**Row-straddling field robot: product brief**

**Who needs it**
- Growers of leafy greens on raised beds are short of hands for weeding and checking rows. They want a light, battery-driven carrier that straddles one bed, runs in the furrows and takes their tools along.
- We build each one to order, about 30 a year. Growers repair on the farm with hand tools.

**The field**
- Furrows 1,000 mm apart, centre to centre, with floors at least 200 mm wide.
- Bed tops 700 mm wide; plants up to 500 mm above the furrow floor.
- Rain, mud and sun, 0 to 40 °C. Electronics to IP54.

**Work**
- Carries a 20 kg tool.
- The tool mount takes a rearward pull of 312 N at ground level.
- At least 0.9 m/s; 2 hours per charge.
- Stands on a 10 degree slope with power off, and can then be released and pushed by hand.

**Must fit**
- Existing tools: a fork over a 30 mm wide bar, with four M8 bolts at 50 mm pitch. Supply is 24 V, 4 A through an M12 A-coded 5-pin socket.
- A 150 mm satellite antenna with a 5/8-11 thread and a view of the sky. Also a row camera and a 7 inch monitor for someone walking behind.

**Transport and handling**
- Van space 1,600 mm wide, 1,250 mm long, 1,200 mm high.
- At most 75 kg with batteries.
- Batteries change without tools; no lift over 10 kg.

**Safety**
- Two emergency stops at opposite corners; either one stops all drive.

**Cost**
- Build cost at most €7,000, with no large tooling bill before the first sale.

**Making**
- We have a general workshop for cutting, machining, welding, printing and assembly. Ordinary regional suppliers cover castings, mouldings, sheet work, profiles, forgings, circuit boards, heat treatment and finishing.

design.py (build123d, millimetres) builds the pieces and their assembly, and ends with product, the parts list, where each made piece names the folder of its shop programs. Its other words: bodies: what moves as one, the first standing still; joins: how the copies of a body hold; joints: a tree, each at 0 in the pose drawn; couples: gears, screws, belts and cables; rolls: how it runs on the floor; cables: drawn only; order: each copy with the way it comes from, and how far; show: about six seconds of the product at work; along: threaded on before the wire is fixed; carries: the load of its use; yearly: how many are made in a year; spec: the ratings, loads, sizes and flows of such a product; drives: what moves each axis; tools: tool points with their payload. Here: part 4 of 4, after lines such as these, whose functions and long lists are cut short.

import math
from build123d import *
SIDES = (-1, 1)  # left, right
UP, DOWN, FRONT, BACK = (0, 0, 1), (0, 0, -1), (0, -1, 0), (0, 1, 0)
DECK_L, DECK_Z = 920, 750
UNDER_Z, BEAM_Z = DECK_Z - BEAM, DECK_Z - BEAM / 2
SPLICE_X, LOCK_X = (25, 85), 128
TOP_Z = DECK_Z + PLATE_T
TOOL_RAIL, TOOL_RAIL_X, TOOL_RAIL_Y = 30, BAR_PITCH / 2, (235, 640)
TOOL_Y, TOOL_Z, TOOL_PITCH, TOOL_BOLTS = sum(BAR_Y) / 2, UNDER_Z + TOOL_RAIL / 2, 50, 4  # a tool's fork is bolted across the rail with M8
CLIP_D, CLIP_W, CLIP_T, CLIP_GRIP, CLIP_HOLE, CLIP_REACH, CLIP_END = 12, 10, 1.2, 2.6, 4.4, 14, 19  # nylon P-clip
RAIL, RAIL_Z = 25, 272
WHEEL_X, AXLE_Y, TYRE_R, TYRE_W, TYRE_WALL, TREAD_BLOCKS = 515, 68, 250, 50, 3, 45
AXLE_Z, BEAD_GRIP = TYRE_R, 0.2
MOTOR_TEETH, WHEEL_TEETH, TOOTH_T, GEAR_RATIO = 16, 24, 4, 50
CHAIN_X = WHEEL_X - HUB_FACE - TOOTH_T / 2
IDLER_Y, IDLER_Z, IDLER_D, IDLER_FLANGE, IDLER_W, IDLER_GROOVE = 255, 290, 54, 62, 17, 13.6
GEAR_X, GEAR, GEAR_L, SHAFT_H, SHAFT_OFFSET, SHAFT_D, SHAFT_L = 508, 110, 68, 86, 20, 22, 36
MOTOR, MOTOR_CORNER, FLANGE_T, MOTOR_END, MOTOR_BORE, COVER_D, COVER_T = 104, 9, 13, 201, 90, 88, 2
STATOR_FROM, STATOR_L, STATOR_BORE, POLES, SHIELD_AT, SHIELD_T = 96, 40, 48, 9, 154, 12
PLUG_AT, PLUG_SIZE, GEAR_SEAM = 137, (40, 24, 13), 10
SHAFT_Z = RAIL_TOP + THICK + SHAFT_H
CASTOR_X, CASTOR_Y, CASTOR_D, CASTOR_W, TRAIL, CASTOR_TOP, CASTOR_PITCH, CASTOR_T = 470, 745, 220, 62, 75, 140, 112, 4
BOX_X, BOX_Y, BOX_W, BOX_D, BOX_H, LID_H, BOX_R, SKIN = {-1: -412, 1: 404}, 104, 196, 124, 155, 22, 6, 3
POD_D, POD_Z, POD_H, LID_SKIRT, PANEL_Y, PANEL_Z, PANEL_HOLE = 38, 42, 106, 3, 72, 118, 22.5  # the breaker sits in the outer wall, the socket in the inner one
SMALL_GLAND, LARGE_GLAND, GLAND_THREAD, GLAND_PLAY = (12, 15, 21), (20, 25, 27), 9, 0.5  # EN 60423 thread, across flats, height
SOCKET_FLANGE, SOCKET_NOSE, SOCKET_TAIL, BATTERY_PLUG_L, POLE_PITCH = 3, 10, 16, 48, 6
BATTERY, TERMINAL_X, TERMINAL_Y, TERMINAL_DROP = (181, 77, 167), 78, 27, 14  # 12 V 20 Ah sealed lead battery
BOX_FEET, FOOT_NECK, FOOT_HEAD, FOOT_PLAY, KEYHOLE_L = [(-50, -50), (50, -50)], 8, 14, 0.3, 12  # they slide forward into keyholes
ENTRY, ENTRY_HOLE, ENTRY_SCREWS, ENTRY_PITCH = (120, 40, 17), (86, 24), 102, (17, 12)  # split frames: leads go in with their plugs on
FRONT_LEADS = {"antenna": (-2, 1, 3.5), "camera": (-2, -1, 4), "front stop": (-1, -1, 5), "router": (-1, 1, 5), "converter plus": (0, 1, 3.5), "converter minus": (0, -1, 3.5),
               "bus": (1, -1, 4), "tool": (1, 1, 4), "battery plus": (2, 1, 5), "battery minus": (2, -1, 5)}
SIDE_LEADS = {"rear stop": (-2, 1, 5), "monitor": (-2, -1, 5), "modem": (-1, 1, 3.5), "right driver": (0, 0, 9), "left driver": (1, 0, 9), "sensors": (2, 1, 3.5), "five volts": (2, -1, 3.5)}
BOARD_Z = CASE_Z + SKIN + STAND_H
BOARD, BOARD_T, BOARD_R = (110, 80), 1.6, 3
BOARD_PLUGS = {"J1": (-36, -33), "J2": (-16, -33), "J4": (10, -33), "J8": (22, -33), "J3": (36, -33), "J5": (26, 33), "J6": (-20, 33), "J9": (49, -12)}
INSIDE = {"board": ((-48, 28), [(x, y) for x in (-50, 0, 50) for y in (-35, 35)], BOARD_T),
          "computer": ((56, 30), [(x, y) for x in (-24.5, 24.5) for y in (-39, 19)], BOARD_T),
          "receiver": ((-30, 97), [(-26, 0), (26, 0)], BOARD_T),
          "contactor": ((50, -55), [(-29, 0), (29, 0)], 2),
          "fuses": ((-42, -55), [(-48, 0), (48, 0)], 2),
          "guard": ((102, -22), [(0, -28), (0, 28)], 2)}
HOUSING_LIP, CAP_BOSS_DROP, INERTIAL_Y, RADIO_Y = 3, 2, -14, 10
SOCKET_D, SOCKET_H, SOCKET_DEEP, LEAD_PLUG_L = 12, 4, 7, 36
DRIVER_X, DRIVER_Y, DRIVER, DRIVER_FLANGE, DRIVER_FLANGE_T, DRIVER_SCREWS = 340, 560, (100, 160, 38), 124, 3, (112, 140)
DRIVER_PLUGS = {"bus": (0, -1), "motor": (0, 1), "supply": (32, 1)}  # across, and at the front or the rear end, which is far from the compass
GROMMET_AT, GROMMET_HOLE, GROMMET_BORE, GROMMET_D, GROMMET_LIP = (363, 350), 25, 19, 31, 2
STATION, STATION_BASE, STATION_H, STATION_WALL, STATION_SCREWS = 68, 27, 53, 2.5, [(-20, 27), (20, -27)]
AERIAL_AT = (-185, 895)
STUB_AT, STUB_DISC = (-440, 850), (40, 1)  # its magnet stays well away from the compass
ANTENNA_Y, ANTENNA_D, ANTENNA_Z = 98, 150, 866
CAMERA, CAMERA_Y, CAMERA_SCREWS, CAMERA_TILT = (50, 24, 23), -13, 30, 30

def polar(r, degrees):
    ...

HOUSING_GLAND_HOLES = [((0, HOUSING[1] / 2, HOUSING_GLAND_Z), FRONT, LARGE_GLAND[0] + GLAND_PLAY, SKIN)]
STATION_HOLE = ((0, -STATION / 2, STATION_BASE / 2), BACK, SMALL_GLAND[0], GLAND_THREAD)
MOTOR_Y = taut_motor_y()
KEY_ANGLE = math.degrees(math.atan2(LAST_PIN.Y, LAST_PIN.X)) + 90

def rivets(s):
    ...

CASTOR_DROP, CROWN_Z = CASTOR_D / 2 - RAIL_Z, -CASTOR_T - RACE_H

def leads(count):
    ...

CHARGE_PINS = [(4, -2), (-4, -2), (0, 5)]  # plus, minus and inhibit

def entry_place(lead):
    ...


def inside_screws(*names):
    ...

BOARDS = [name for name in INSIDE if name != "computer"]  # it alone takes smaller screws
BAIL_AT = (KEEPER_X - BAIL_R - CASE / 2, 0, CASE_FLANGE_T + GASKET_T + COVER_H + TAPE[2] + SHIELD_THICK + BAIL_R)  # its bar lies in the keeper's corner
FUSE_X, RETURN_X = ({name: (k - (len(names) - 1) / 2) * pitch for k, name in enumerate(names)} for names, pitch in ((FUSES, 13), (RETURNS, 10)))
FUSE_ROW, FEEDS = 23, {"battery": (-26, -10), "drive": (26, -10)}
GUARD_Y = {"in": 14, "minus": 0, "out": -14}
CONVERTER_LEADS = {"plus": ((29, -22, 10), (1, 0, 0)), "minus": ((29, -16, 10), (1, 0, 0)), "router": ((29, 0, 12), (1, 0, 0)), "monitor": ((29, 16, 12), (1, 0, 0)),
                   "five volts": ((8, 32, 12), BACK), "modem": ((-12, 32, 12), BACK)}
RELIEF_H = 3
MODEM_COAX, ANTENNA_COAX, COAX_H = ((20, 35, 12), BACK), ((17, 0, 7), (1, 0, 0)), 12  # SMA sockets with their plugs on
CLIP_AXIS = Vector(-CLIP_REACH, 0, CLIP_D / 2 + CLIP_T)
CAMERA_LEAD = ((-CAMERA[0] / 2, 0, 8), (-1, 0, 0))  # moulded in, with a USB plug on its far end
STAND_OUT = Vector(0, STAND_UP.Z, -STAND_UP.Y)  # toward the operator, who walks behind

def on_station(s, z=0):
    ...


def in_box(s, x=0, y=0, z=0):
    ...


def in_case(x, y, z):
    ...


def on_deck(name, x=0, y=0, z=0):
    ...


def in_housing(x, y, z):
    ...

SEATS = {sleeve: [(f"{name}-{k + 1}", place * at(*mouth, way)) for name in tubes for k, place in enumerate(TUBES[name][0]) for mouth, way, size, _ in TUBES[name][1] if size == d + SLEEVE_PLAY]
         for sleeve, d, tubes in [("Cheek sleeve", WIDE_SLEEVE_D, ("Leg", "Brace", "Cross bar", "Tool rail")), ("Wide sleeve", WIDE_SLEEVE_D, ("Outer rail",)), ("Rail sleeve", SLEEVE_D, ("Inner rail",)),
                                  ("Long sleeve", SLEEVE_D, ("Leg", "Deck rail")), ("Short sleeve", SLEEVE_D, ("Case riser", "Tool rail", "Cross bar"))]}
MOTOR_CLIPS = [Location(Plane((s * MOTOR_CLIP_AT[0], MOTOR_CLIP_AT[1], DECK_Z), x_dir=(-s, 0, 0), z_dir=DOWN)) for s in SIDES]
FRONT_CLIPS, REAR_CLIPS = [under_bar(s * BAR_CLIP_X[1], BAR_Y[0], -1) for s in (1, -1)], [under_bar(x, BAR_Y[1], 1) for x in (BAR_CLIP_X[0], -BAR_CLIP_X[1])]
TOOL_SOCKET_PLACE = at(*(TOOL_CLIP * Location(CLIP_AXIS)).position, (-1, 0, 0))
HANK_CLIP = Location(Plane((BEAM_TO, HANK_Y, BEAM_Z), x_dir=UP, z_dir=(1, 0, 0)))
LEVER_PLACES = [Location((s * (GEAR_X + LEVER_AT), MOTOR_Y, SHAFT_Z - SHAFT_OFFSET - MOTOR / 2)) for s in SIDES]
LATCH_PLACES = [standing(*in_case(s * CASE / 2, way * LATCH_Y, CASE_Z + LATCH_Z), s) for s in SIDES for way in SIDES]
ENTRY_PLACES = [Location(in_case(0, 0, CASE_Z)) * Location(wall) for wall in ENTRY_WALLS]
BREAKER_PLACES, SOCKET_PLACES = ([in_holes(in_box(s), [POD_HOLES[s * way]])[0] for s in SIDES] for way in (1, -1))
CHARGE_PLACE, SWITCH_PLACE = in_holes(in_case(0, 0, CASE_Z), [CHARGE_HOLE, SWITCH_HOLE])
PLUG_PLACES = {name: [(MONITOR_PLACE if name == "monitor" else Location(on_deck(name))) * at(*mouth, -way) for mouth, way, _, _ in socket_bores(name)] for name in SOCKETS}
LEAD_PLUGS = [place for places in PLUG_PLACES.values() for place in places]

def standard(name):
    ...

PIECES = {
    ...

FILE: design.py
    **{n: standard(size) for size, names in {
        "ISO4017 M6x16": ["Splice screw"], "ISO4017 M6x40": ["Idler bracket bolt"], "ISO4017 M6x45": ["Motor plate bolt"], "ISO4017 M6x55": ["Channel bolt"], "ISO4017 M6x80": ["Tool rail bolt"], "ISO4017 M6x85": ["Cross bar bolt"],
        "ISO4017 M8x35": ["Idler screw"], "ISO4017 M8x45": ["Antenna bolt"], "ISO4017 M8x50": ["Cheek bolt"], "ISO4017 M10x55": ["Castor bolt"],
        "ISO4762 M4x10": ["Lid screw"], "ISO4762 M5x12": ["Sprocket screw"], "ISO4762 M4x40": ["Case screw"], "ISO4762 M4x60": ["Housing screw"], "ISO4762 M6x25": ["Lock screw"], "ISO4762 M8x30": ["Foot screw"], "ISO4762 M5x20": ["Shoe screw"],
        "ISO7380 M4x8": ["Driver screw", "Unit screw", "Camera screw", "Clip screw", "Handle screw", "Station screw"], "ISO7380 M4x12": ["Monitor screw"], "ISO10642 M4x10": ["Nut bar screw"], "ISO10642 M6x45": ["Castor plate screw"], "ISO4026 M6x8": ["Set screw"],
        "TAPPING 2.5x8": ["Computer screw"], "TAPPING 2.9x9.5": ["Board screw", "Latch screw"], "TAPPING 4.2x13": ["Bar clip screw", "Hank screw"], "TAPPING 4.2x25": ["Entry frame screw"], "CLINCH M4": ["Clinch nut", "Station nut"],
        "ISO7040 M6": ["Cross bar nut", "Channel nut", "Castor plate nut", "Motor plate nut", "Idler bracket nut"], "ISO7040 M8": ["Cheek nut", "Foot nut", "Idler nut"], "ISO7040 M10": ["Castor nut"], "ISO7040 M12": ["Axle nut"],
        "ISO7089 M6": ["Motor plate washer"], "ISO7089 M12": ["Axle washer"]}.items() for n in names},
}


def named(piece, *numbers):
    return [f"{piece}-{n}" for n in numbers]


def each(piece, k, count=1):
    """The copies of a piece on the left (k = 0) or right (k = 1) side, which has count of them."""
    return named(piece, *range(k * count + 1, (k + 1) * count + 1))


def one(piece, k):
    return f"{piece}-{k + 1}"


def every(piece, count):
    return named(piece, *range(1, count + 1))


def put(names, way=None, travel=60, **more):
    return {"put": [names] if isinstance(names, str) else names, **({"from": list(way), "travel": travel} if way else {}), **more}


def group(name, *steps):
    return {"group": name, "steps": list(steps)}


def bonded(*tubes):
    """The sleeves of these tubes, each from its open side."""
    ways = {}
    for sleeve, seats in SEATS.items():
        for k, (host, place) in enumerate(seats):
            if host in tubes:
                ways.setdefault(tuple(round(-v) for v in place.z_axis.direction), []).append(one(sleeve, k))
    return [put(names, way, 40) for way, names in ways.items()]


HANDS = [(0, -1, "left"), (1, 1, "right")]
ACROSS = (1, 0, 0)
MOTOR_PARTS = ("Gearhead", "Gearhead shaft", "Motor flange", "Motor housing", "Motor cover", "Motor stator", "Motor rotor", "Hall encoder", "Motor brake", "Brake lever")
BODIES, JOINS, JOINTS, COUPLES, DRIVES = {"frame": []}, [], [], [], []
WELDING, SIDE_ORDER = [], []
for k, s, hand in HANDS:
    out, inward = (s, 0, 0), (-s, 0, 0)
    beams, legs, braces, forks, channels, doublers, lugs = (each(n, k, 2) for n in ("Half beam", "Leg", "Brace", "Fork tube", "Leg channel", "Channel doubler", "Axle lug"))
    cheeks, outers, inners, spacers = each("Cheek plate", k, 4), each("Hub bearing outer", k, 2), each("Hub bearing inner", k, 2), each("Axle spacer", k, 2)
    BODIES |= {
        f"{hand} wheel": [one(n, k) for n in ("Wheel centre", "Rim", "Inner tube", "Tyre", "Wheel sprocket")] + each("Sprocket screw", k, 6) + outers,
        f"{hand} gear shaft": [one(n, k) for n in ("Gearhead shaft", "Key", "Motor sprocket", "Set screw")],
        f"{hand} rotor": [one("Motor rotor", k)],
        f"{hand} brake lever": [one("Brake lever", k)],
        f"{hand} idler": [one("Idler roller", k), one("Idler bearing outer", k)],
        f"{hand} castor fork": [one("Castor fork", k)],
        f"{hand} castor wheel": [one("Castor wheel", k)]}
    JOINTS += [{"name": f"{hand} {name}", "type": "hinge", "on": on, "moves": f"{hand} {body}", "at": list(place), "axis": list(axis)} for name, on, body, place, axis in [
        ("wheel", "frame", "wheel", (s * WHEEL_X, AXLE_Y, AXLE_Z), ACROSS),
        ("gear shaft", "frame", "gear shaft", (s * GEAR_X, MOTOR_Y, SHAFT_Z), ACROSS),
        ("rotor", "frame", "rotor", (s * (GEAR_X + STATOR_FROM), MOTOR_Y, SHAFT_Z - SHAFT_OFFSET), ACROSS),
        ("idler", "frame", "idler", (s * CHAIN_X, IDLER_Y, IDLER_Z), ACROSS),
        ("castor swivel", "frame", "castor fork", (s * CASTOR_X, CASTOR_Y, RAIL_Z + CROWN_Z), UP),
        ("castor wheel", f"{hand} castor fork", "castor wheel", (s * CASTOR_X, CASTOR_Y + TRAIL, CASTOR_D / 2), ACROSS)]]
    JOINTS += [{"name": f"{hand} brake release", "type": "hinge", "on": "frame", "moves": f"{hand} brake lever", "at": list(LEVER_PLACES[k].position), "axis": [0, 0, -s], "range": [0, 90],
                "holds_by": [one("Brake lever", k), one("Motor brake", k)]}]
    COUPLES += [
        {"follows": f"{hand} gear shaft", "drive": f"{hand} wheel", "between": [one("Motor sprocket", k), one("Wheel sprocket", k)], "belt": one("Chain", k)},
        {"follows": f"{hand} idler", "drive": f"{hand} wheel", "between": [one("Idler roller", k), one("Wheel sprocket", k)], "belt": one("Chain", k), "crossed": True},
        {"follows": f"{hand} rotor", "drive": f"{hand} gear shaft", "ratio": GEAR_RATIO, "between": [one("Motor rotor", k), one("Gearhead shaft", k)], "unit": True}]
    # 0.64 N m x 50 x 0.86 x 1.5 x 0.95 at 3,000 rpm; the driver limits the peak to 1.5 times that
    DRIVES += [{"joint": f"{hand} wheel", "by": [one("Motor stator", k), one("Motor rotor", k)], "rated": 39, "peak": 58, "speed": 240, "brake": True}]
    # TIG seams
    JOINS += [[a, b, "weld"] for a, b in [
        *[(one(n, k), beam) for n in ("Side beam", "Deck rail") for beam in beams], *[(cheek, beams[i // 2]) for i, cheek in enumerate(cheeks)],
        *zip(braces, legs), *zip(forks, legs), *[(one("Outer rail", k), fork) for fork in forks], (lugs[1], one("Outer rail", k)),
        *[(one("Inner rail", k), channel) for channel in channels], *zip(doublers, channels), (lugs[0], one("Inner rail", k))]]
    JOINS += [[a, b, "press"] for a, b in [*[(ring_, one("Wheel centre", k)) for ring_ in outers], *zip(each("Beam plug", k, 2), beams), *[(nut, f"{hand.title()} deck plate-1") for nut in each("Clinch nut", k, 5) + each("Station nut", k, 2)]]]
    JOINS += [[one("Tyre", k), one("Rim", k), "press"]]  # the air in the tube holds the beads on their seats
    JOINS += [[one("Battery pad", k), one("Battery lid", k), "glue"], *[[post, one("Castor plate", k), "glue"] for post in each("Castor post", k, 4)]]
    WELDING += [  # plugs and sleeves go in after welding and anodising; each sleeve sets on a greased bolt
        group(f"{hand} deck half", put(beams[0]), put([one("Side beam", k), one("Deck rail", k)], BACK), put(beams[1], BACK), put(cheeks, DOWN), put(each("Beam plug", k, 2), out), *bonded(one("Deck rail", k))),
        group(f"{hand} side frame", put(legs[0]), put(braces[0], inward), put(forks[0], out), put(one("Outer rail", k), BACK), put(lugs[1], DOWN), put(forks[1], BACK), put(legs[1], inward), put(braces[1], inward),
              *bonded(*legs, *braces, one("Outer rail", k))),
        group(f"{hand} ladder", put(channels[0]), put(doublers[0], FRONT), put(one("Inner rail", k), BACK), put(lugs[0], DOWN), put(channels[1], BACK), put(doublers[1], BACK), *bonded(one("Inner rail", k)))]
    SIDE_ORDER += [
        put(f"@{hand} side frame", DOWN, 80), put(each("Cheek bolt", k, 4), FRONT), put(each("Cheek nut", k, 4), BACK, 20),
        put(f"@{hand} ladder", inward), put(each("Channel bolt", k, 4), inward), put(each("Channel nut", k, 4), out, 20),
        group(f"{hand} castor plate", put(one("Castor plate", k)), put(each("Castor post", k, 4), DOWN)),
        put(f"@{hand} castor plate", UP), put(each("Castor plate screw", k, 4), UP), put(each("Outer rail washer", k, 4)[2:], DOWN, 20), put(each("Castor plate nut", k, 4), DOWN, 20),
        put([one(n, k) for n in ("Castor top", "Castor fork", "Castor wheel")], DOWN), put(each("Castor bolt", k, 4), DOWN), put(each("Castor nut", k, 4), UP, 20),
        group(f"{hand} idler unit", put(one("Idler bracket", k)), put(one("Idler screw", k), inward), put(one("Idler bush", k), out, 40),
              put([one(n, k) for n in ("Idler roller", "Idler bearing outer", "Idler bearing inner")], out, 40), put(one("Idler nut", k), out, 20), put(one("Chain shoe", k), out, 20), put(each("Shoe screw", k, 2), out, 30)),
        put(f"@{hand} idler unit", DOWN, 120), put(each("Idler bracket bolt", k, 2), UP), put(each("Idler bracket nut", k, 2), DOWN, 20),
        group(f"{hand} drive wheel", put([one("Wheel centre", k), one("Rim", k)]), put([outers[0], inners[0]], inward, 20), put(one("Hub tube", k), out), put([outers[1], inners[1]], out, 20),
              put([one("Inner tube", k), one("Tyre", k)], in_place="opened"),  # levered over the flange and blown up
              put(one("Wheel sprocket", k), inward, 20), put(each("Sprocket screw", k, 6), inward, 20),
              put(one("Axle", k), out, 180), put(spacers[0], inward), put(spacers[1], out)),
        put(f"@{hand} drive wheel", DOWN, 300), put(one("Axle shim", k), BACK, 45),
        *[put(each(n, k, 2)[i], way, 30) for i, way in enumerate((inward, out)) for n in ("Axle washer", "Axle nut")],
        put(one("Motor plate", k), UP), put(each("Motor plate washer", k, 4), UP, 20), put(each("Motor plate bolt", k, 4), UP), put(each("Outer rail washer", k, 4)[:2], DOWN, 20), put(each("Motor plate nut", k, 4), DOWN, 20),
        group(f"{hand} gearmotor", put([one(n, k) for n in MOTOR_PARTS] + each("Motor bearing", k, 2)), put(one("Key", k), (0, *polar(1, KEY_ANGLE)), 20), put(one("Motor sprocket", k), inward, 40), put(one("Set screw", k), (0, *polar(1, KEY_ANGLE)), 20)),
        put(f"@{hand} gearmotor", out, 160), put(each("Foot screw", k, 4), UP), put(each("Foot nut", k, 4), DOWN, 20), put(one("Chain", k), in_place="threaded")]  # closed by its connecting link
RIVETS = 2 * len(rivets(1))
JOINS += [["Front pad-1", "Battery box-1", "glue"], ["Aerial disc-1", "Left deck plate-1", "glue"], ["Stub aerial-1", "Aerial disc-1", "magnet"], ["Modem aerial-1", "Left deck plate-1", "glue"],
          *[[tape, part, "glue"] for tape in every("Shield tape", 2) for part in ("Case lid-1", "Sun shield-1")], ["Case gasket-1", "Case-1", "glue"],
          ["Inertial unit-1", "Sensor housing-1", "glue"], ["Radio receiver-1", "Sensor housing-1", "glue"], ["Grommet-1", "Right deck plate-1", "snap"], ["Tool socket-1", "Cable clip-7", "clamp"],
          *[[one("Rivet mandrel", k), one("Deck rivet", k), "press"] for k in range(RIVETS)], *[[one(sleeve, k), host, "glue"] for sleeve, seats in SEATS.items() for k, (host, _) in enumerate(seats)]]
# The knurled inserts are melted into the nylon
JOINS += [[name, host, "press"] for names, host in [*[([*each("Lid insert", k, 4), one("Knob insert", k)], one("Battery box", k)) for k, _, _ in HANDS], (every("Case insert", 4), "Case-1"), (every("Cap insert", 2), "Sensor cap-1")] for name in names]


def pack_steps(k, s, hand):
    return [group(f"{hand} lid", put(one("Battery lid", k)), put(one("Battery pad", k), DOWN, 30), put(one("Carrying handle", k), UP, 20), put(each("Handle screw", k, 2), DOWN, 30)),
            group(f"{hand} pack", put(one("Battery box", k)), put(each("Lid insert", k, 4), UP, 20), put(one("Knob insert", k), DOWN, 20),
                  put(one("Breaker", k), path=[[-s * 32, 0, 0], [0, -60, 0], [0, 0, 80]]), put(one("Breaker nut", k), (s, 0, 0), 30),
                  put(one("Battery socket", k), (-s, 0, 0), 25), put(one("Battery socket nut", k), path=[[s * 30, 0, 0], [0, -60, 0], [0, 0, 70]]),
                  put(one("Battery", k), UP, 170), put(f"@{hand} lid", UP), put(each("Lid screw", k, 4), UP, 40), *([] if k else [put("Front pad-1", FRONT, 20)]))]


def plate_steps(k, hand):
    """The plate is riveted on while it is bare, so that the riveter has room."""
    return [group(f"{hand} deck", put(f"{hand.title()} deck plate-1"), put(each("Clinch nut", k, 5), UP, 10), put(each("Station nut", k, 2), DOWN, 10)),
            put(f"@{hand} deck", UP), put(each("Deck rivet", k, RIVETS // 2) + each("Rivet mandrel", k, RIVETS // 2), UP, 20), put(one("Motor driver", k), DOWN), put(each("Driver screw", k, 4), DOWN),
            put(one("Stop station base", k), UP), put(each("Station screw", k, 2), UP, 40), put(one("Station gland", k), FRONT, 20),
            put([one(n, k) for n in ("Stop station lid", "Stop button", "Stop button head", "Stop button contacts")], UP)]


def latch_step(k, place):
    """The bail is hooked behind its keeper, and the latch swings down to the wall."""
    return put(one("Lid latch", k), UP, 70, turn={"at": list((place * Location(BAIL_AT)).position), "axis": list(-place.y_axis.direction), "angle": 20})


ORDER = [
    *WELDING, *[step for hand in HANDS for step in pack_steps(*hand)], group("cap", put("Sensor cap-1"), put(every("Cap insert", 2), DOWN, 20)),
    *[group(name.lower(), put(name), *bonded(name)) for name in (*every("Case riser", 2), *every("Cross bar", 2), "Tool rail-1")],
    *[group(f"splice {k + 1}", put(one("Splice tube", k)), put(one("Nut bar", k), ACROSS, 310), put(each("Nut bar screw", k, 2), DOWN, 20)) for k in range(2)],
    group("case", put("Case-1"), put(every("Case insert", 4), DOWN, 20), put("Front entry frame-1", FRONT, 20), put(each("Entry frame screw", 0, 2), FRONT, 30), put("Side entry frame-1", (-1, 0, 0), 20), put(each("Entry frame screw", 1, 2), (-1, 0, 0), 30),
          put(["Charging socket-1", "Breather-1"], BACK, 30), put(["Gland nut-1", "Breather nut-1"], FRONT, 30),
          put(["Control board-1", "Computer-1", "GNSS receiver-1", "Contactor-1", "Fuse block-1", "Battery guard-1"], UP, 80),
          put(every("Board screw", len(inside_screws(*BOARDS))) + every("Computer screw", 4), UP, 80), put("Power switch-1", FRONT, 30), put("Switch boot-1", BACK, 30), put("Case gasket-1", UP, 20)),
    put("@left deck half"), put("@splice 1", ACROSS, 170), put("@splice 2", ACROSS, 170), put(each("Lock block", 0, 2), DOWN), put(each("Lock screw", 0, 2), DOWN, 30),
    put("@right deck half", ACROSS, 170), put(each("Lock block", 1, 2), DOWN), put(each("Lock screw", 1, 2), DOWN, 30),
    put("Antenna shelf-1", DOWN), put("Camera bracket-1", DOWN), put("Monitor stand-1", path=[[0, -80, 0], [0, 0, 80]]), put(every("Splice screw", 8), DOWN, 20),
    *SIDE_ORDER, *plate_steps(0, "left"), *plate_steps(1, "right"),
    put("@cross bar-1", DOWN), put("@cross bar-2", DOWN), put(every("Cross bar bolt", 4), UP, 90), put("@tool rail-1", UP), put(every("Tool rail bolt", 2), UP, 90), put(every("Cross bar washer", 6), DOWN, 20), put(every("Cross bar nut", 6), DOWN, 20),
    put(every("Cable clip", 7), DOWN), put("Tool socket-1", (-1, 0, 0), 25), put(every("Clip screw", 2) + every("Bar clip screw", 5), DOWN), put("Cable clip-8", ACROSS), put("Hank screw-1", ACROSS, 20),
    put(["Converter-1", "Compass-1", "Modem-1", "Modem aerial-1", "Aerial disc-1", "Router-1", *every("Whip aerial", 2)], UP), put("Stub aerial-1", UP, 20), put(every("Unit screw", 8), DOWN, 20),
    put("Sensor housing-1", UP), put("Three-way gland-1", BACK, 20), put("Gland nut-2", FRONT, 15), put(["Inertial unit-1", "Radio receiver-1"], UP), put("@cap", UP), put(every("Housing screw", 2), DOWN, 70),
    put("Grommet-1", UP, 20), put("@case riser-1", UP), put("@case riser-2", UP), put("@case", UP), put(every("Case screw", 4), DOWN, 100),
    put("Antenna foot-1", UP), put("Antenna bolt-1", DOWN), put("Antenna post-1", UP), put(["Antenna base-1", "Antenna dome-1"], UP),
    put("Camera-1", FRONT), put(every("Camera screw", 2), DOWN, 20), put(["Monitor-1", "Monitor glass-1"], STAND_OUT), put(every("Monitor screw", 2), -STAND_OUT, 20),
    *[put(one("Lead plug", k), place.z_axis.direction, 15) for k, place in enumerate(LEAD_PLUGS)],
    put("Case lid-1", UP), put(every("Shield tape", 2), UP), put("Sun shield-1", UP), *[latch_step(k, place) for k, place in enumerate(LATCH_PLACES)], *[put(each("Latch screw", k, 4), (s, 0, 0), 25) for k, s, _ in HANDS],
    *[step for k, s, hand in HANDS for step in (put(f"@{hand} pack", path=[[0, KEYHOLE_L, 0], [0, 0, 60]]), put(one("Box knob", k), DOWN, 20), put(one("Battery plug", k), (-s, 0, 0), 20))]]

# Supply rails
#   24 V battery: two 12 V 20 Ah batteries in series, each behind a 40 A breaker in its outer lead and a keyed plug; 50 A for seconds; 6 mm2 to the contactor, the battery stud and the return bus.
#     Plus and minus run side by side all the way, so that their fields cancel at the compass.
#   24 V drive: after the contactor, on the drive stud; a 25 A fuse and a 2 x 4 mm2 cable to each motor driver (13 A rated, 20 A at peak torque), 5 A to the tool socket, 2 A to J9 of the control board.
#   24 V logic: from the battery stud through a 5 A fuse, the power switch and the battery guard, which cuts out at 22 V, to the control board (0.4 A) and the converter (1 A).
#   Charging: 7.5 A fuse on the battery stud. With the breakers on and the power switch off, the 4 A charger sees the batteries alone; its plug grounds the inhibit pin, which keeps the contactor open.
#   12 V, 1.5 A from the converter: router, monitor and modem. 5 V, 3 A from the converter: computer, and by USB the GNSS receiver and camera.
#   5 V, 1 A from the control board: inertial unit, compass and radio receiver.
# Each motor, its Hall encoder, its brake and the release's switch: the driver on that side, by the thick motor cable. Drivers and tool: RS-485 and enable from J3 of the control board.
# Stop stations: J4 (front) and J8 (rear), in series, on two channels. One feeds the contactor's coil on J2, the other grounds the enable line; either alone stops both drives, and the brakes close.
#   The front lead ends in a 4-way JST PH plug, the rear one in a 5-way with its last way empty; in both, one contact lies across ways 1 and 2, the other across 3 and 4.
#   The controller compares the channels, charges the drive rail through J9 before the contactor closes, and reads there whether it has opened again.
# Inertial unit, compass and radio receiver: J6. Computer: J5. Antenna and modem: GNSS receiver. Camera, monitor and router: computer.
# A cable between two plugs is one sheath with all its cores; the plugs and lugs inside the case and the boxes are left out
RED, DARK, ORANGE = "#c8232c rubber", "black rubber", "#d9772b rubber"
LEFT = (-1, 0, 0)


def aimed(point):
    return isinstance(point, tuple) and len(point) == 2


def cable(d, finish, *way):
    """Through points, or (point, direction) where the direction matters."""
    points = [Vector(w[0] if aimed(w) else w) for w in way]
    runs = [(b - a).normalized() for a, b in zip(points, points[1:])]
    headings = [Vector(w[1]) if aimed(w) else runs[max(k - 1, 0)] + runs[min(k, len(runs) - 1)] for k, w in enumerate(way)]
    return {"d": d, "finish": finish, "through": [["frame", list(p), list(h.normalized())] for p, h in zip(points, headings)]}


def outward(origin, hole, shift=(0, 0)):
    """Out through a gland, shifted across and up in its bore."""
    mouth, way, d, _ = hole
    way = Vector(way)
    middle = Vector(origin) + Vector(mouth) + Vector(UP).cross(way) * shift[0] + Vector(UP) * shift[1]
    return [(middle + way * (GLAND_THREAD + 1), -way), (middle - way * (1 + (LARGE_GLAND if d > LARGE_GLAND[0] else SMALL_GLAND)[2]), -way)]


def back(way):
    """The same way, gone backwards."""
    return [(w[0], -Vector(w[1])) if aimed(w) else w for w in way[::-1]]


def out_of(place, x=0, y=0, z=0):
    return ((place * Location((x, y, z))).position, place.z_axis.direction)


def into(place, x=0, y=0, z=0):
    return back([out_of(place, x, y, z)])[0]


def leaving(name):
    """Out of the case, through an entry frame."""
    place, leads = (ENTRY_PLACES[0], FRONT_LEADS) if name in FRONT_LEADS else (ENTRY_PLACES[1], SIDE_LEADS)
    return [out_of(place, *entry_place(leads[name]), z) for z in (-SKIN - 2, ENTRY[2] + 1)]


def entering(name):
    return back(leaving(name))

def core(name, across, up=0):
    """Where one core leaves a cable's sheath, just inside the case."""
    point, way = entering(name)[-1]
    return (point + Vector(UP).cross(way) * across + Vector(UP) * up, way)


def housing_port(n):
    return outward(in_housing(0, 0, 0), HOUSING_GLAND_HOLES[0], leads(3)[n])


def station_port(s):
    return [*back(outward(on_station(s), STATION_HOLE)), (above(on_station(s, STATION_BASE / 2), dy=-13), BACK)]


def plug(name, k=0):
    return into(PLUG_PLACES[name][k], z=LEAD_PLUG_L)


def relief(origin, lead, height=RELIEF_H):
    mouth, way = lead
    return (Vector(origin) + Vector(mouth) + Vector(way) * height, way)


def converter(name):
    return relief(on_deck("converter"), CONVERTER_LEADS[name])


def post(s, way):
    """A battery's terminal: minus on the left, plus on the right."""
    return (in_box(s, way * TERMINAL_X, TERMINAL_Y - 2, SKIN + BATTERY[2] - 7), BACK)


def stud(s, way):
    """A breaker's front (-1) or rear (1) stud."""
    return (in_box(s, s * (BOX_W / 2 - SKIN - 32), PANEL_Y + 12 * way, PANEL_Z), (s, 0, 0))


def pole(k, way):
    return out_of(SOCKET_PLACES[k], y=way * POLE_PITCH, z=-SOCKET_TAIL)


def pack_lead(k, across):
    return out_of(SOCKET_PLACES[k], x=across * POLE_PITCH / 2, z=SOCKET_FLANGE + BATTERY_PLUG_L)


def on_unit(name, x, y, z):
    return in_case(INSIDE[name][0][0] + x, INSIDE[name][0][1] + y, BOARD_Z + z)


def fuse(name):
    return on_unit("fuses", FUSE_X[name], FUSE_ROW, 20)


def minus(name):
    return on_unit("fuses", RETURN_X[name], -FUSE_ROW, 20)


def feed(name):
    return on_unit("fuses", *FEEDS[name], 20)


def guard(name):
    return on_unit("guard", 0, GUARD_Y[name], 20)


def charger(k):
    return out_of(CHARGE_PLACE, *CHARGE_PINS[k], -GLAND_THREAD - 5)


def switch(way):
    return out_of(SWITCH_PLACE, x=8 * way, z=-SKIN - 21)


def clipped(place, way, shift=(0, 0)):
    """Through a cable clip, shifted across its loop."""
    return ((place * Location(CLIP_AXIS + Vector(shift[0], 0, shift[1]))).position, way)


def across(n):
    """From right to left under the front cross bar."""
    return [clipped(place, LEFT, polar(3, 120 * n)) for place in FRONT_CLIPS]


def socket(s, name, shift=0):
    x, end = DRIVER_PLUGS[name]
    return ((s * DRIVER_X - x + shift, DRIVER_Y + end * (DRIVER[1] / 2 + 12), DECK_Z - 27), (0, -end, 0))


def above(point, dx=0, dy=0, dz=0):
    return Vector(point) + Vector(dx, dy, dz)


def through_deck(n):
    x, y = polar(4.5, 90 + 120 * n)
    return [((GROMMET_AT[0] + x, GROMMET_AT[1] + y, z), DOWN) for z in (TOP_Z + 26, DECK_Z - 8)]


def coil(x, y, z, w, d, turns, rise):
    """Spare length, laid in turns on the deck."""
    return [(x + (w - k % 3 * 2) * math.cos(k * math.pi / 3), y + (d + k % 4 * 2) * math.sin(k * math.pi / 3), z + rise * k / 6) for k in range(6 * turns + 1)]


def hank(reach, turns):
    """Spare length, folded and held at its middle by a clip on the side beam."""
    x, y, z = clipped(HANK_CLIP, BACK)[0]
    lobes = {1: [(0.55, 16), (0.92, 15), (1, -6), (0.9, -24), (0.5, -18)], -1: [(-0.5, -2), (-0.92, -2), (-1, -22), (-0.9, -40), (-0.5, -26)]}
    way = []
    for k in range(turns):
        for s, lobe in lobes.items():
            way += [clipped(HANK_CLIP, (0, s, 0), polar(4, 120 * k + 30 * s)), *[(x + 4 + 4 * k, y + u * (reach - 22 * k), z + v * (1 + 0.2 * k) - 4 * k) for u, v in lobe]]
    return way


PLUG_X, PLUG_Z = GEAR_X + PLUG_AT - PLUG_SIZE[0] / 2, SHAFT_Z - SHAFT_OFFSET + (MOTOR + PLUG_SIZE[2]) / 2 + 1


def jack(name, shift=0):
    return on_unit("board", BOARD_PLUGS[name][0] + shift, BOARD_PLUGS[name][1], BOARD_T)


def jumper(d, finish, a, b, rise=26):
    top = max(a[2], b[2]) + rise
    return cable(d, finish, (a, UP), ((a[0] + b[0]) / 2, (a[1] + b[1]) / 2, top), (b, DOWN))


# The battery leads' ways: across the deck to its middle, and behind the right box back to the case
LINK = [(-206, 180, 866), (-138, 184, 862), (-96, 184, 828), (-70, 182, 780), (-20, 178, 752), (60, 178, 747)]
FEED = [(280, 226, 758), (345, 252, 758), (392, 310, 772)]

CABLES = [
    *[cable(CLIP_D, DARK, ((s * PLUG_X, MOTOR_Y, PLUG_Z), (-s, 0, 0.12)), (s * 570, MOTOR_Y, 438), (s * 510, 446, 455), (s * 476, 428, 510), (s * 472, 410, 590), (s * 470, 398, 655), (s * 464, 412, 712), (s * 454, 470, 738), clipped(place, BACK),
            (s * 450, 660, 736), (s * 396, 712, 728), socket(s, "motor")) for s, place in zip(SIDES, MOTOR_CLIPS)],
    # in each box: outer terminal, breaker, socket, inner terminal; plus is the upper pole of both sockets
    *[lead for (k, s, _), outer, inner, bend in zip(HANDS, (DARK, RED), (RED, DARK), ((62, 62, 136), (-58, 60, 124))) for lead in (
        cable(5, outer, post(s, s), in_box(s, s * 62, 50, 164), in_box(s, s * 38, 58, 138), stud(s, -1)),
        cable(5, outer, *back([stud(s, 1)]), in_box(s, s * 34, 68, 126), in_box(s, s * 12, 46, 152), in_box(s, -s * 16, 45, 152), in_box(s, -s * 40, 62, 126 + s * POLE_PITCH), pole(k, s)),
        cable(5, inner, post(s, -s), in_box(s, -s * 72, 42, 160), in_box(s, *bend), pole(k, -s)))],
    # series link, minus lead and plus lead
    cable(5, RED, pack_lead(0, -1), *[above(p, dy=-3) for p in LINK], (122, 175, 753), (158, 177, 790), (176, 177, 840), (210, 174, 866), *back([pack_lead(1, 1)])),
    cable(5, DARK, pack_lead(0, 1), *[above(p, dy=3) for p in LINK], (126, 186, 752), (200, 212, 757), *[above(p, -2, 5) for p in FEED], (395, 372, 804), *entering("battery minus"), (380, 456, 813), (above(minus("battery"), dy=-3), (-1, 1, 0))),
    cable(5, RED, pack_lead(1, -1), (212, 184, 858), (198, 196, 812), (226, 212, 768), *FEED, (399, 368, 810), *entering("battery plus"), (410, 460, 830), (on_unit("contactor", 10, -3, 41), BACK)),
    # inside the case
    jumper(5, RED, on_unit("contactor", -10, 0, 44), feed("drive"), 22), jumper(5, RED, on_unit("contactor", 10, 0, 44), feed("battery"), 40),
    cable(2.5, RED, (fuse("logic"), UP), (300, 545, 850), (345, 610, 842), switch(1)),
    cable(2.5, RED, *back([switch(-1)]), (400, 622, 846), (452, 566, 846), (guard("in"), DOWN)),
    cable(2.5, RED, (guard("out"), UP), (440, 524, 850), (370, 532, 862), (296, 540, 836), (jack("J1", -2), DOWN)),
    cable(2.5, DARK, (guard("minus"), UP), (462, 498, 846), (420, 462, 850), (362, 466, 842), (minus("guard"), DOWN)),
    jumper(2.5, DARK, minus("board"), jack("J1", 2), 26),
    cable(2.5, RED, (fuse("charger"), UP), (296, 544, 856), (280, 612, 844), charger(0)),
    cable(2.5, DARK, (minus("charger"), UP), (294, 508, 864), (286, 600, 856), charger(1)),
    cable(1.5, ORANGE, (jack("J9", 1), UP), (348, 590, 834), (294, 630, 830), charger(2)), jumper(1.5, RED, fuse("precharge"), jack("J9", -1), 16),
    cable(3, ORANGE, (jack("J2"), UP), (314, 540, 826), (380, 540, 828), (406, 538, 820), (on_unit("contactor", 0, 25, 24), FRONT)),
    jumper(3, DARK, jack("J5"), on_unit("computer", -24.5, 0, 9.6)),
    cable(3, DARK, (on_unit("receiver", 17, -10, 7.6), UP), (366, 640, 818), (394, 642, 810), (on_unit("computer", -18, 43, 6), FRONT)),
    # drivers
    cable(4, RED, core("right driver", 2.2), (276, 548, 830), (322, 530, 844), (fuse("right"), DOWN)), cable(4, DARK, core("right driver", -2.2), (272, 534, 838), (306, 486, 850), (minus("right"), DOWN)),
    cable(4, RED, core("left driver", 2.2), (274, 530, 826), (310, 522, 838), (fuse("left"), DOWN)), cable(4, DARK, core("left driver", -2.2), (268, 518, 830), (294, 482, 842), (minus("left"), DOWN)),
    cable(9, DARK, *leaving("right driver"), (172, 562, 802), (146, 602, 756), (146, 646, 712), (190, 688, 694), (270, 704, 708), socket(1, "supply")),
    cable(9, DARK, *leaving("left driver"), (166, 544, 804), (132, 590, 758), (134, 636, 716), (116, 630, 678), *[clipped(place, LEFT) for place in REAR_CLIPS], (-226, 636, 680), (-306, 710, 694), (-360, 698, 708), socket(-1, "supply")),
    cable(4, ORANGE, (jack("J3", 2), UP), (366, 520, 838), (378, 466, 826), *leaving("bus"), (376, 368, 804), *through_deck(2), (358, 380, 712), (347, 428, 718), socket(1, "bus", 5)),
    cable(4, ORANGE, *back([socket(1, "bus", -5)]), (318, 410, 694), (230, 350, 668), *across(2), (-220, 340, 672), (-290, 336, 654), (-340, 300, 628), (-390, 330, 648), (-356, 410, 706), socket(-1, "bus")),
    # stop stations
    cable(5, DARK, (jack("J4"), UP), (336, 516, 848), (344, 466, 836), *leaving("front stop"), (322, 366, 792), (230, 384, 761), (120, 346, 755), (0, 290, 745), (-160, 236, 756), (-340, 226, 755), (-424, 234, 759), *station_port(-1)),
    cable(5, DARK, (jack("J8"), UP), (322, 556, 830), (280, 580, 834), *leaving("rear stop"), (190, 606, 812), (196, 680, 766), (270, 726, 756), (358, 736, 759), *station_port(1)),
    # tool lead, with its spare length in a hank at the deck's edge
    cable(2, RED, core("tool", 1), (372, 470, 846), (360, 506, 846), (fuse("tool"), DOWN)), cable(2, DARK, core("tool", -1), (366, 450, 834), (344, 466, 832), (minus("tool"), DOWN)),
    cable(2, ORANGE, core("tool", 0, 1), (380, 470, 852), (360, 532, 846), (jack("J3", -2), DOWN)),
    cable(4, RED, *leaving("tool"), (396, 352, 826), (452, 270, 790), (512, 226, 768), (533, 218, 738), *hank(240, 3),
          (544, 290, 690), (520, 400, 684), (440, 500, 694), (290, 574, 688), out_of(TOOL_SOCKET_PLACE, z=-16)),
    # converter and what it feeds; the spare length of its own leads hangs under the left deck
    cable(3.5, RED, (guard("out"), (-1, -1, 0.5)), (436, 478, 826), (392, 452, 842), *leaving("converter plus"), (362, 366, 812), *through_deck(0), (330, 340, 690), *across(0), (-210, 330, 672), (-290, 290, 648), (-350, 262, 618), (-410, 262, 660), (-380, 300, 688),
          (-330, 330, 636), (-280, 366, 640), (-200, 392, 684), (-146, 394, 716), (-146, 393, 754), *back([converter("plus")])),
    cable(3.5, DARK, (above(minus("converter"), dy=-3), (1, -1, 0)), (348, 450, 812), *leaving("converter minus"), (358, 370, 800), *through_deck(1), (326, 334, 694), *across(1), (-210, 326, 668), (-284, 290, 636), (-344, 266, 604), (-404, 270, 646), (-378, 304, 678),
          (-326, 330, 624), (-276, 370, 634), (-200, 398, 684), (-146, 400, 716), (-146, 399, 754), *back([converter("minus")])),
    cable(3.5, DARK, converter("five volts"), (-186, 490, 764), (-140, 514, 757), (0, 516, 748), (140, 514, 760), (182, 516, 796), *entering("five volts"), (290, 532, 816), (370, 548, 822), (on_unit("computer", -24.5, -26, 9.6), DOWN)),
    cable(3, DARK, converter("modem"), (-222, 510, 757), (-276, 574, 756), plug("modem")),
    cable(3.5, DARK, converter("router"), (-126, 412, 770), (-60, 400, 756), (40, 398, 746), (146, 402, 759), plug("router")),
    cable(3.5, DARK, converter("monitor"), (-140, 460, 764), (-134, 600, 750), (-118, 730, 752), plug("monitor")),
    # signals
    cable(3.5, DARK, relief((0, ANTENNA_Y, ANTENNA_Z), ANTENNA_COAX, COAX_H), (60, 104, 856), (96, 112, 812), (100, 110, 780), *coil(0, ANTENNA_Y, 760, 62, 50, 3, 4.5), (84, 170, 770), (130, 300, 776), (200, 372, 796), (300, 378, 820), *entering("antenna"),
          (322, 470, 856), (312, 560, 868), (314, 624, 838), (on_unit("receiver", -16, -9, 12), DOWN)),
    cable(4, DARK, relief((SPLICE_X[1], CAMERA_Y, UNDER_Z), CAMERA_LEAD), (38, -13, 703), (18, -4, 678), (-10, 30, 684), (-62, 70, 700), (-70, 150, 716), (40, 200, 722), (120, 290, 758), (196, 366, 786), (298, 380, 806), *entering("camera"),
          (332, 458, 846), (392, 560, 872), (418, 646, 838), (on_unit("computer", 0, 43, 6), FRONT)),
    cable(5, DARK, *back([plug("router", 1)]), (326, 322, 780), (340, 366, 816), *entering("router"), (356, 464, 858), (420, 560, 874), (440, 646, 840), (on_unit("computer", 18, 43, 8), FRONT)),
    cable(5, DARK, (on_unit("computer", -10, -30, BOARD_T), UP), (390, 566, 832), (300, 586, 832), *leaving("monitor"), (176, 600, 796), (130, 690, 760), (30, 750, 756), plug("monitor", 1)),
    cable(3.5, DARK, *back([plug("modem", 1)]), (-180, 700, 757), (-100, 690, 756), (40, 664, 752), (140, 600, 790), (184, 572, 820), *entering("modem"), (280, 586, 842), (324, 638, 834), (on_unit("receiver", 0, 0, 4.6), DOWN)),
    cable(2.5, DARK, relief(on_deck("modem"), MODEM_COAX, COAX_H), (-290, 796, 755), (-226, 872, 755), (AERIAL_AT[0] - 5, AERIAL_AT[1], TOP_Z + 4)),
    cable(3.5, DARK, (jack("J6"), UP), (288, 584, 828), (270, 530, 842), *leaving("sensors"), (176, 510, 806), (134, 504, 762), (0, 504, 748), (-150, 500, 776), (-244, 494, 786), *back(housing_port(0)), in_housing(0, 2, 36), (in_housing(0, INERTIAL_Y, SKIN + 14), DOWN)),
    cable(3.5, DARK, (in_housing(-12, INERTIAL_Y, SKIN + 14), UP), in_housing(-8, 2, 35), *housing_port(1), (-296, 490, 778), (-338, 496, 766), plug("compass")),
    *[jumper(1.5, finish, in_housing(x, INERTIAL_Y, SKIN + 14), in_housing(x, 6, SKIN + 12), 10) for x, finish in ((8, RED), (11, DARK), (14, ORANGE))],
    cable(3.5, DARK, ((STUB_AT[0] + 14, STUB_AT[1] - 10, TOP_Z + 5), (1, -1, 0.5)), (-396, 804, 771), *back(coil(-440, 770, 756, 46, 32, 3, 4)), (-394, 736, 756), (-416, 640, 757), (-408, 570, 762), (-376, 508, 786),
          (-316, 484, 800), (-282, 480, 789), *back(housing_port(2)), (in_housing(0, 4, SKIN + 12), DOWN)),
]

product = {
    "name": "Row-straddling field robot", "yearly": 30, "pieces": PIECES, "bodies": BODIES, "joins": JOINS, "joints": JOINTS, "couples": COUPLES, "drives": DRIVES,
    "rolls": {"along": list(FRONT), "wheels": [[f"{hand} {joint}", one(piece, k)] for k, _, hand in HANDS for joint, piece in (("wheel", "Tyre"), ("castor wheel", "Castor wheel"))]},
    "tools": [{"on": "Tool rail-1", "at": [TOOL_RAIL_X, TOOL_Y, TOOL_Z], "payload_kg": 20}],
    "carries": [{"on": ["Tool rail-1"], "newtons": 200}],
    "cables": CABLES, "order": ORDER,
    "show": [{"move": {"roll": 900}, "seconds": 2}, {"move": {"left castor swivel": 25, "right castor swivel": 25, "right wheel": 60}, "seconds": 1}, {"move": {"left castor swivel": 0, "right castor swivel": 0, "left wheel": 60}, "seconds": 1},
             {"move": {"roll": 1600}, "seconds": 2}],
    "spec": {"grams": 62000, "volts": 24, "watts": 110, "run_hours": 2, "use": "vehicle, outdoor",
             "loads": [{"on": "Tool rail-1", "newtons": 312, "way": list(BACK), "at": [TOOL_RAIL_X, TOOL_Y, 0]}]},  # the rated pull, on a tool at the ground
}
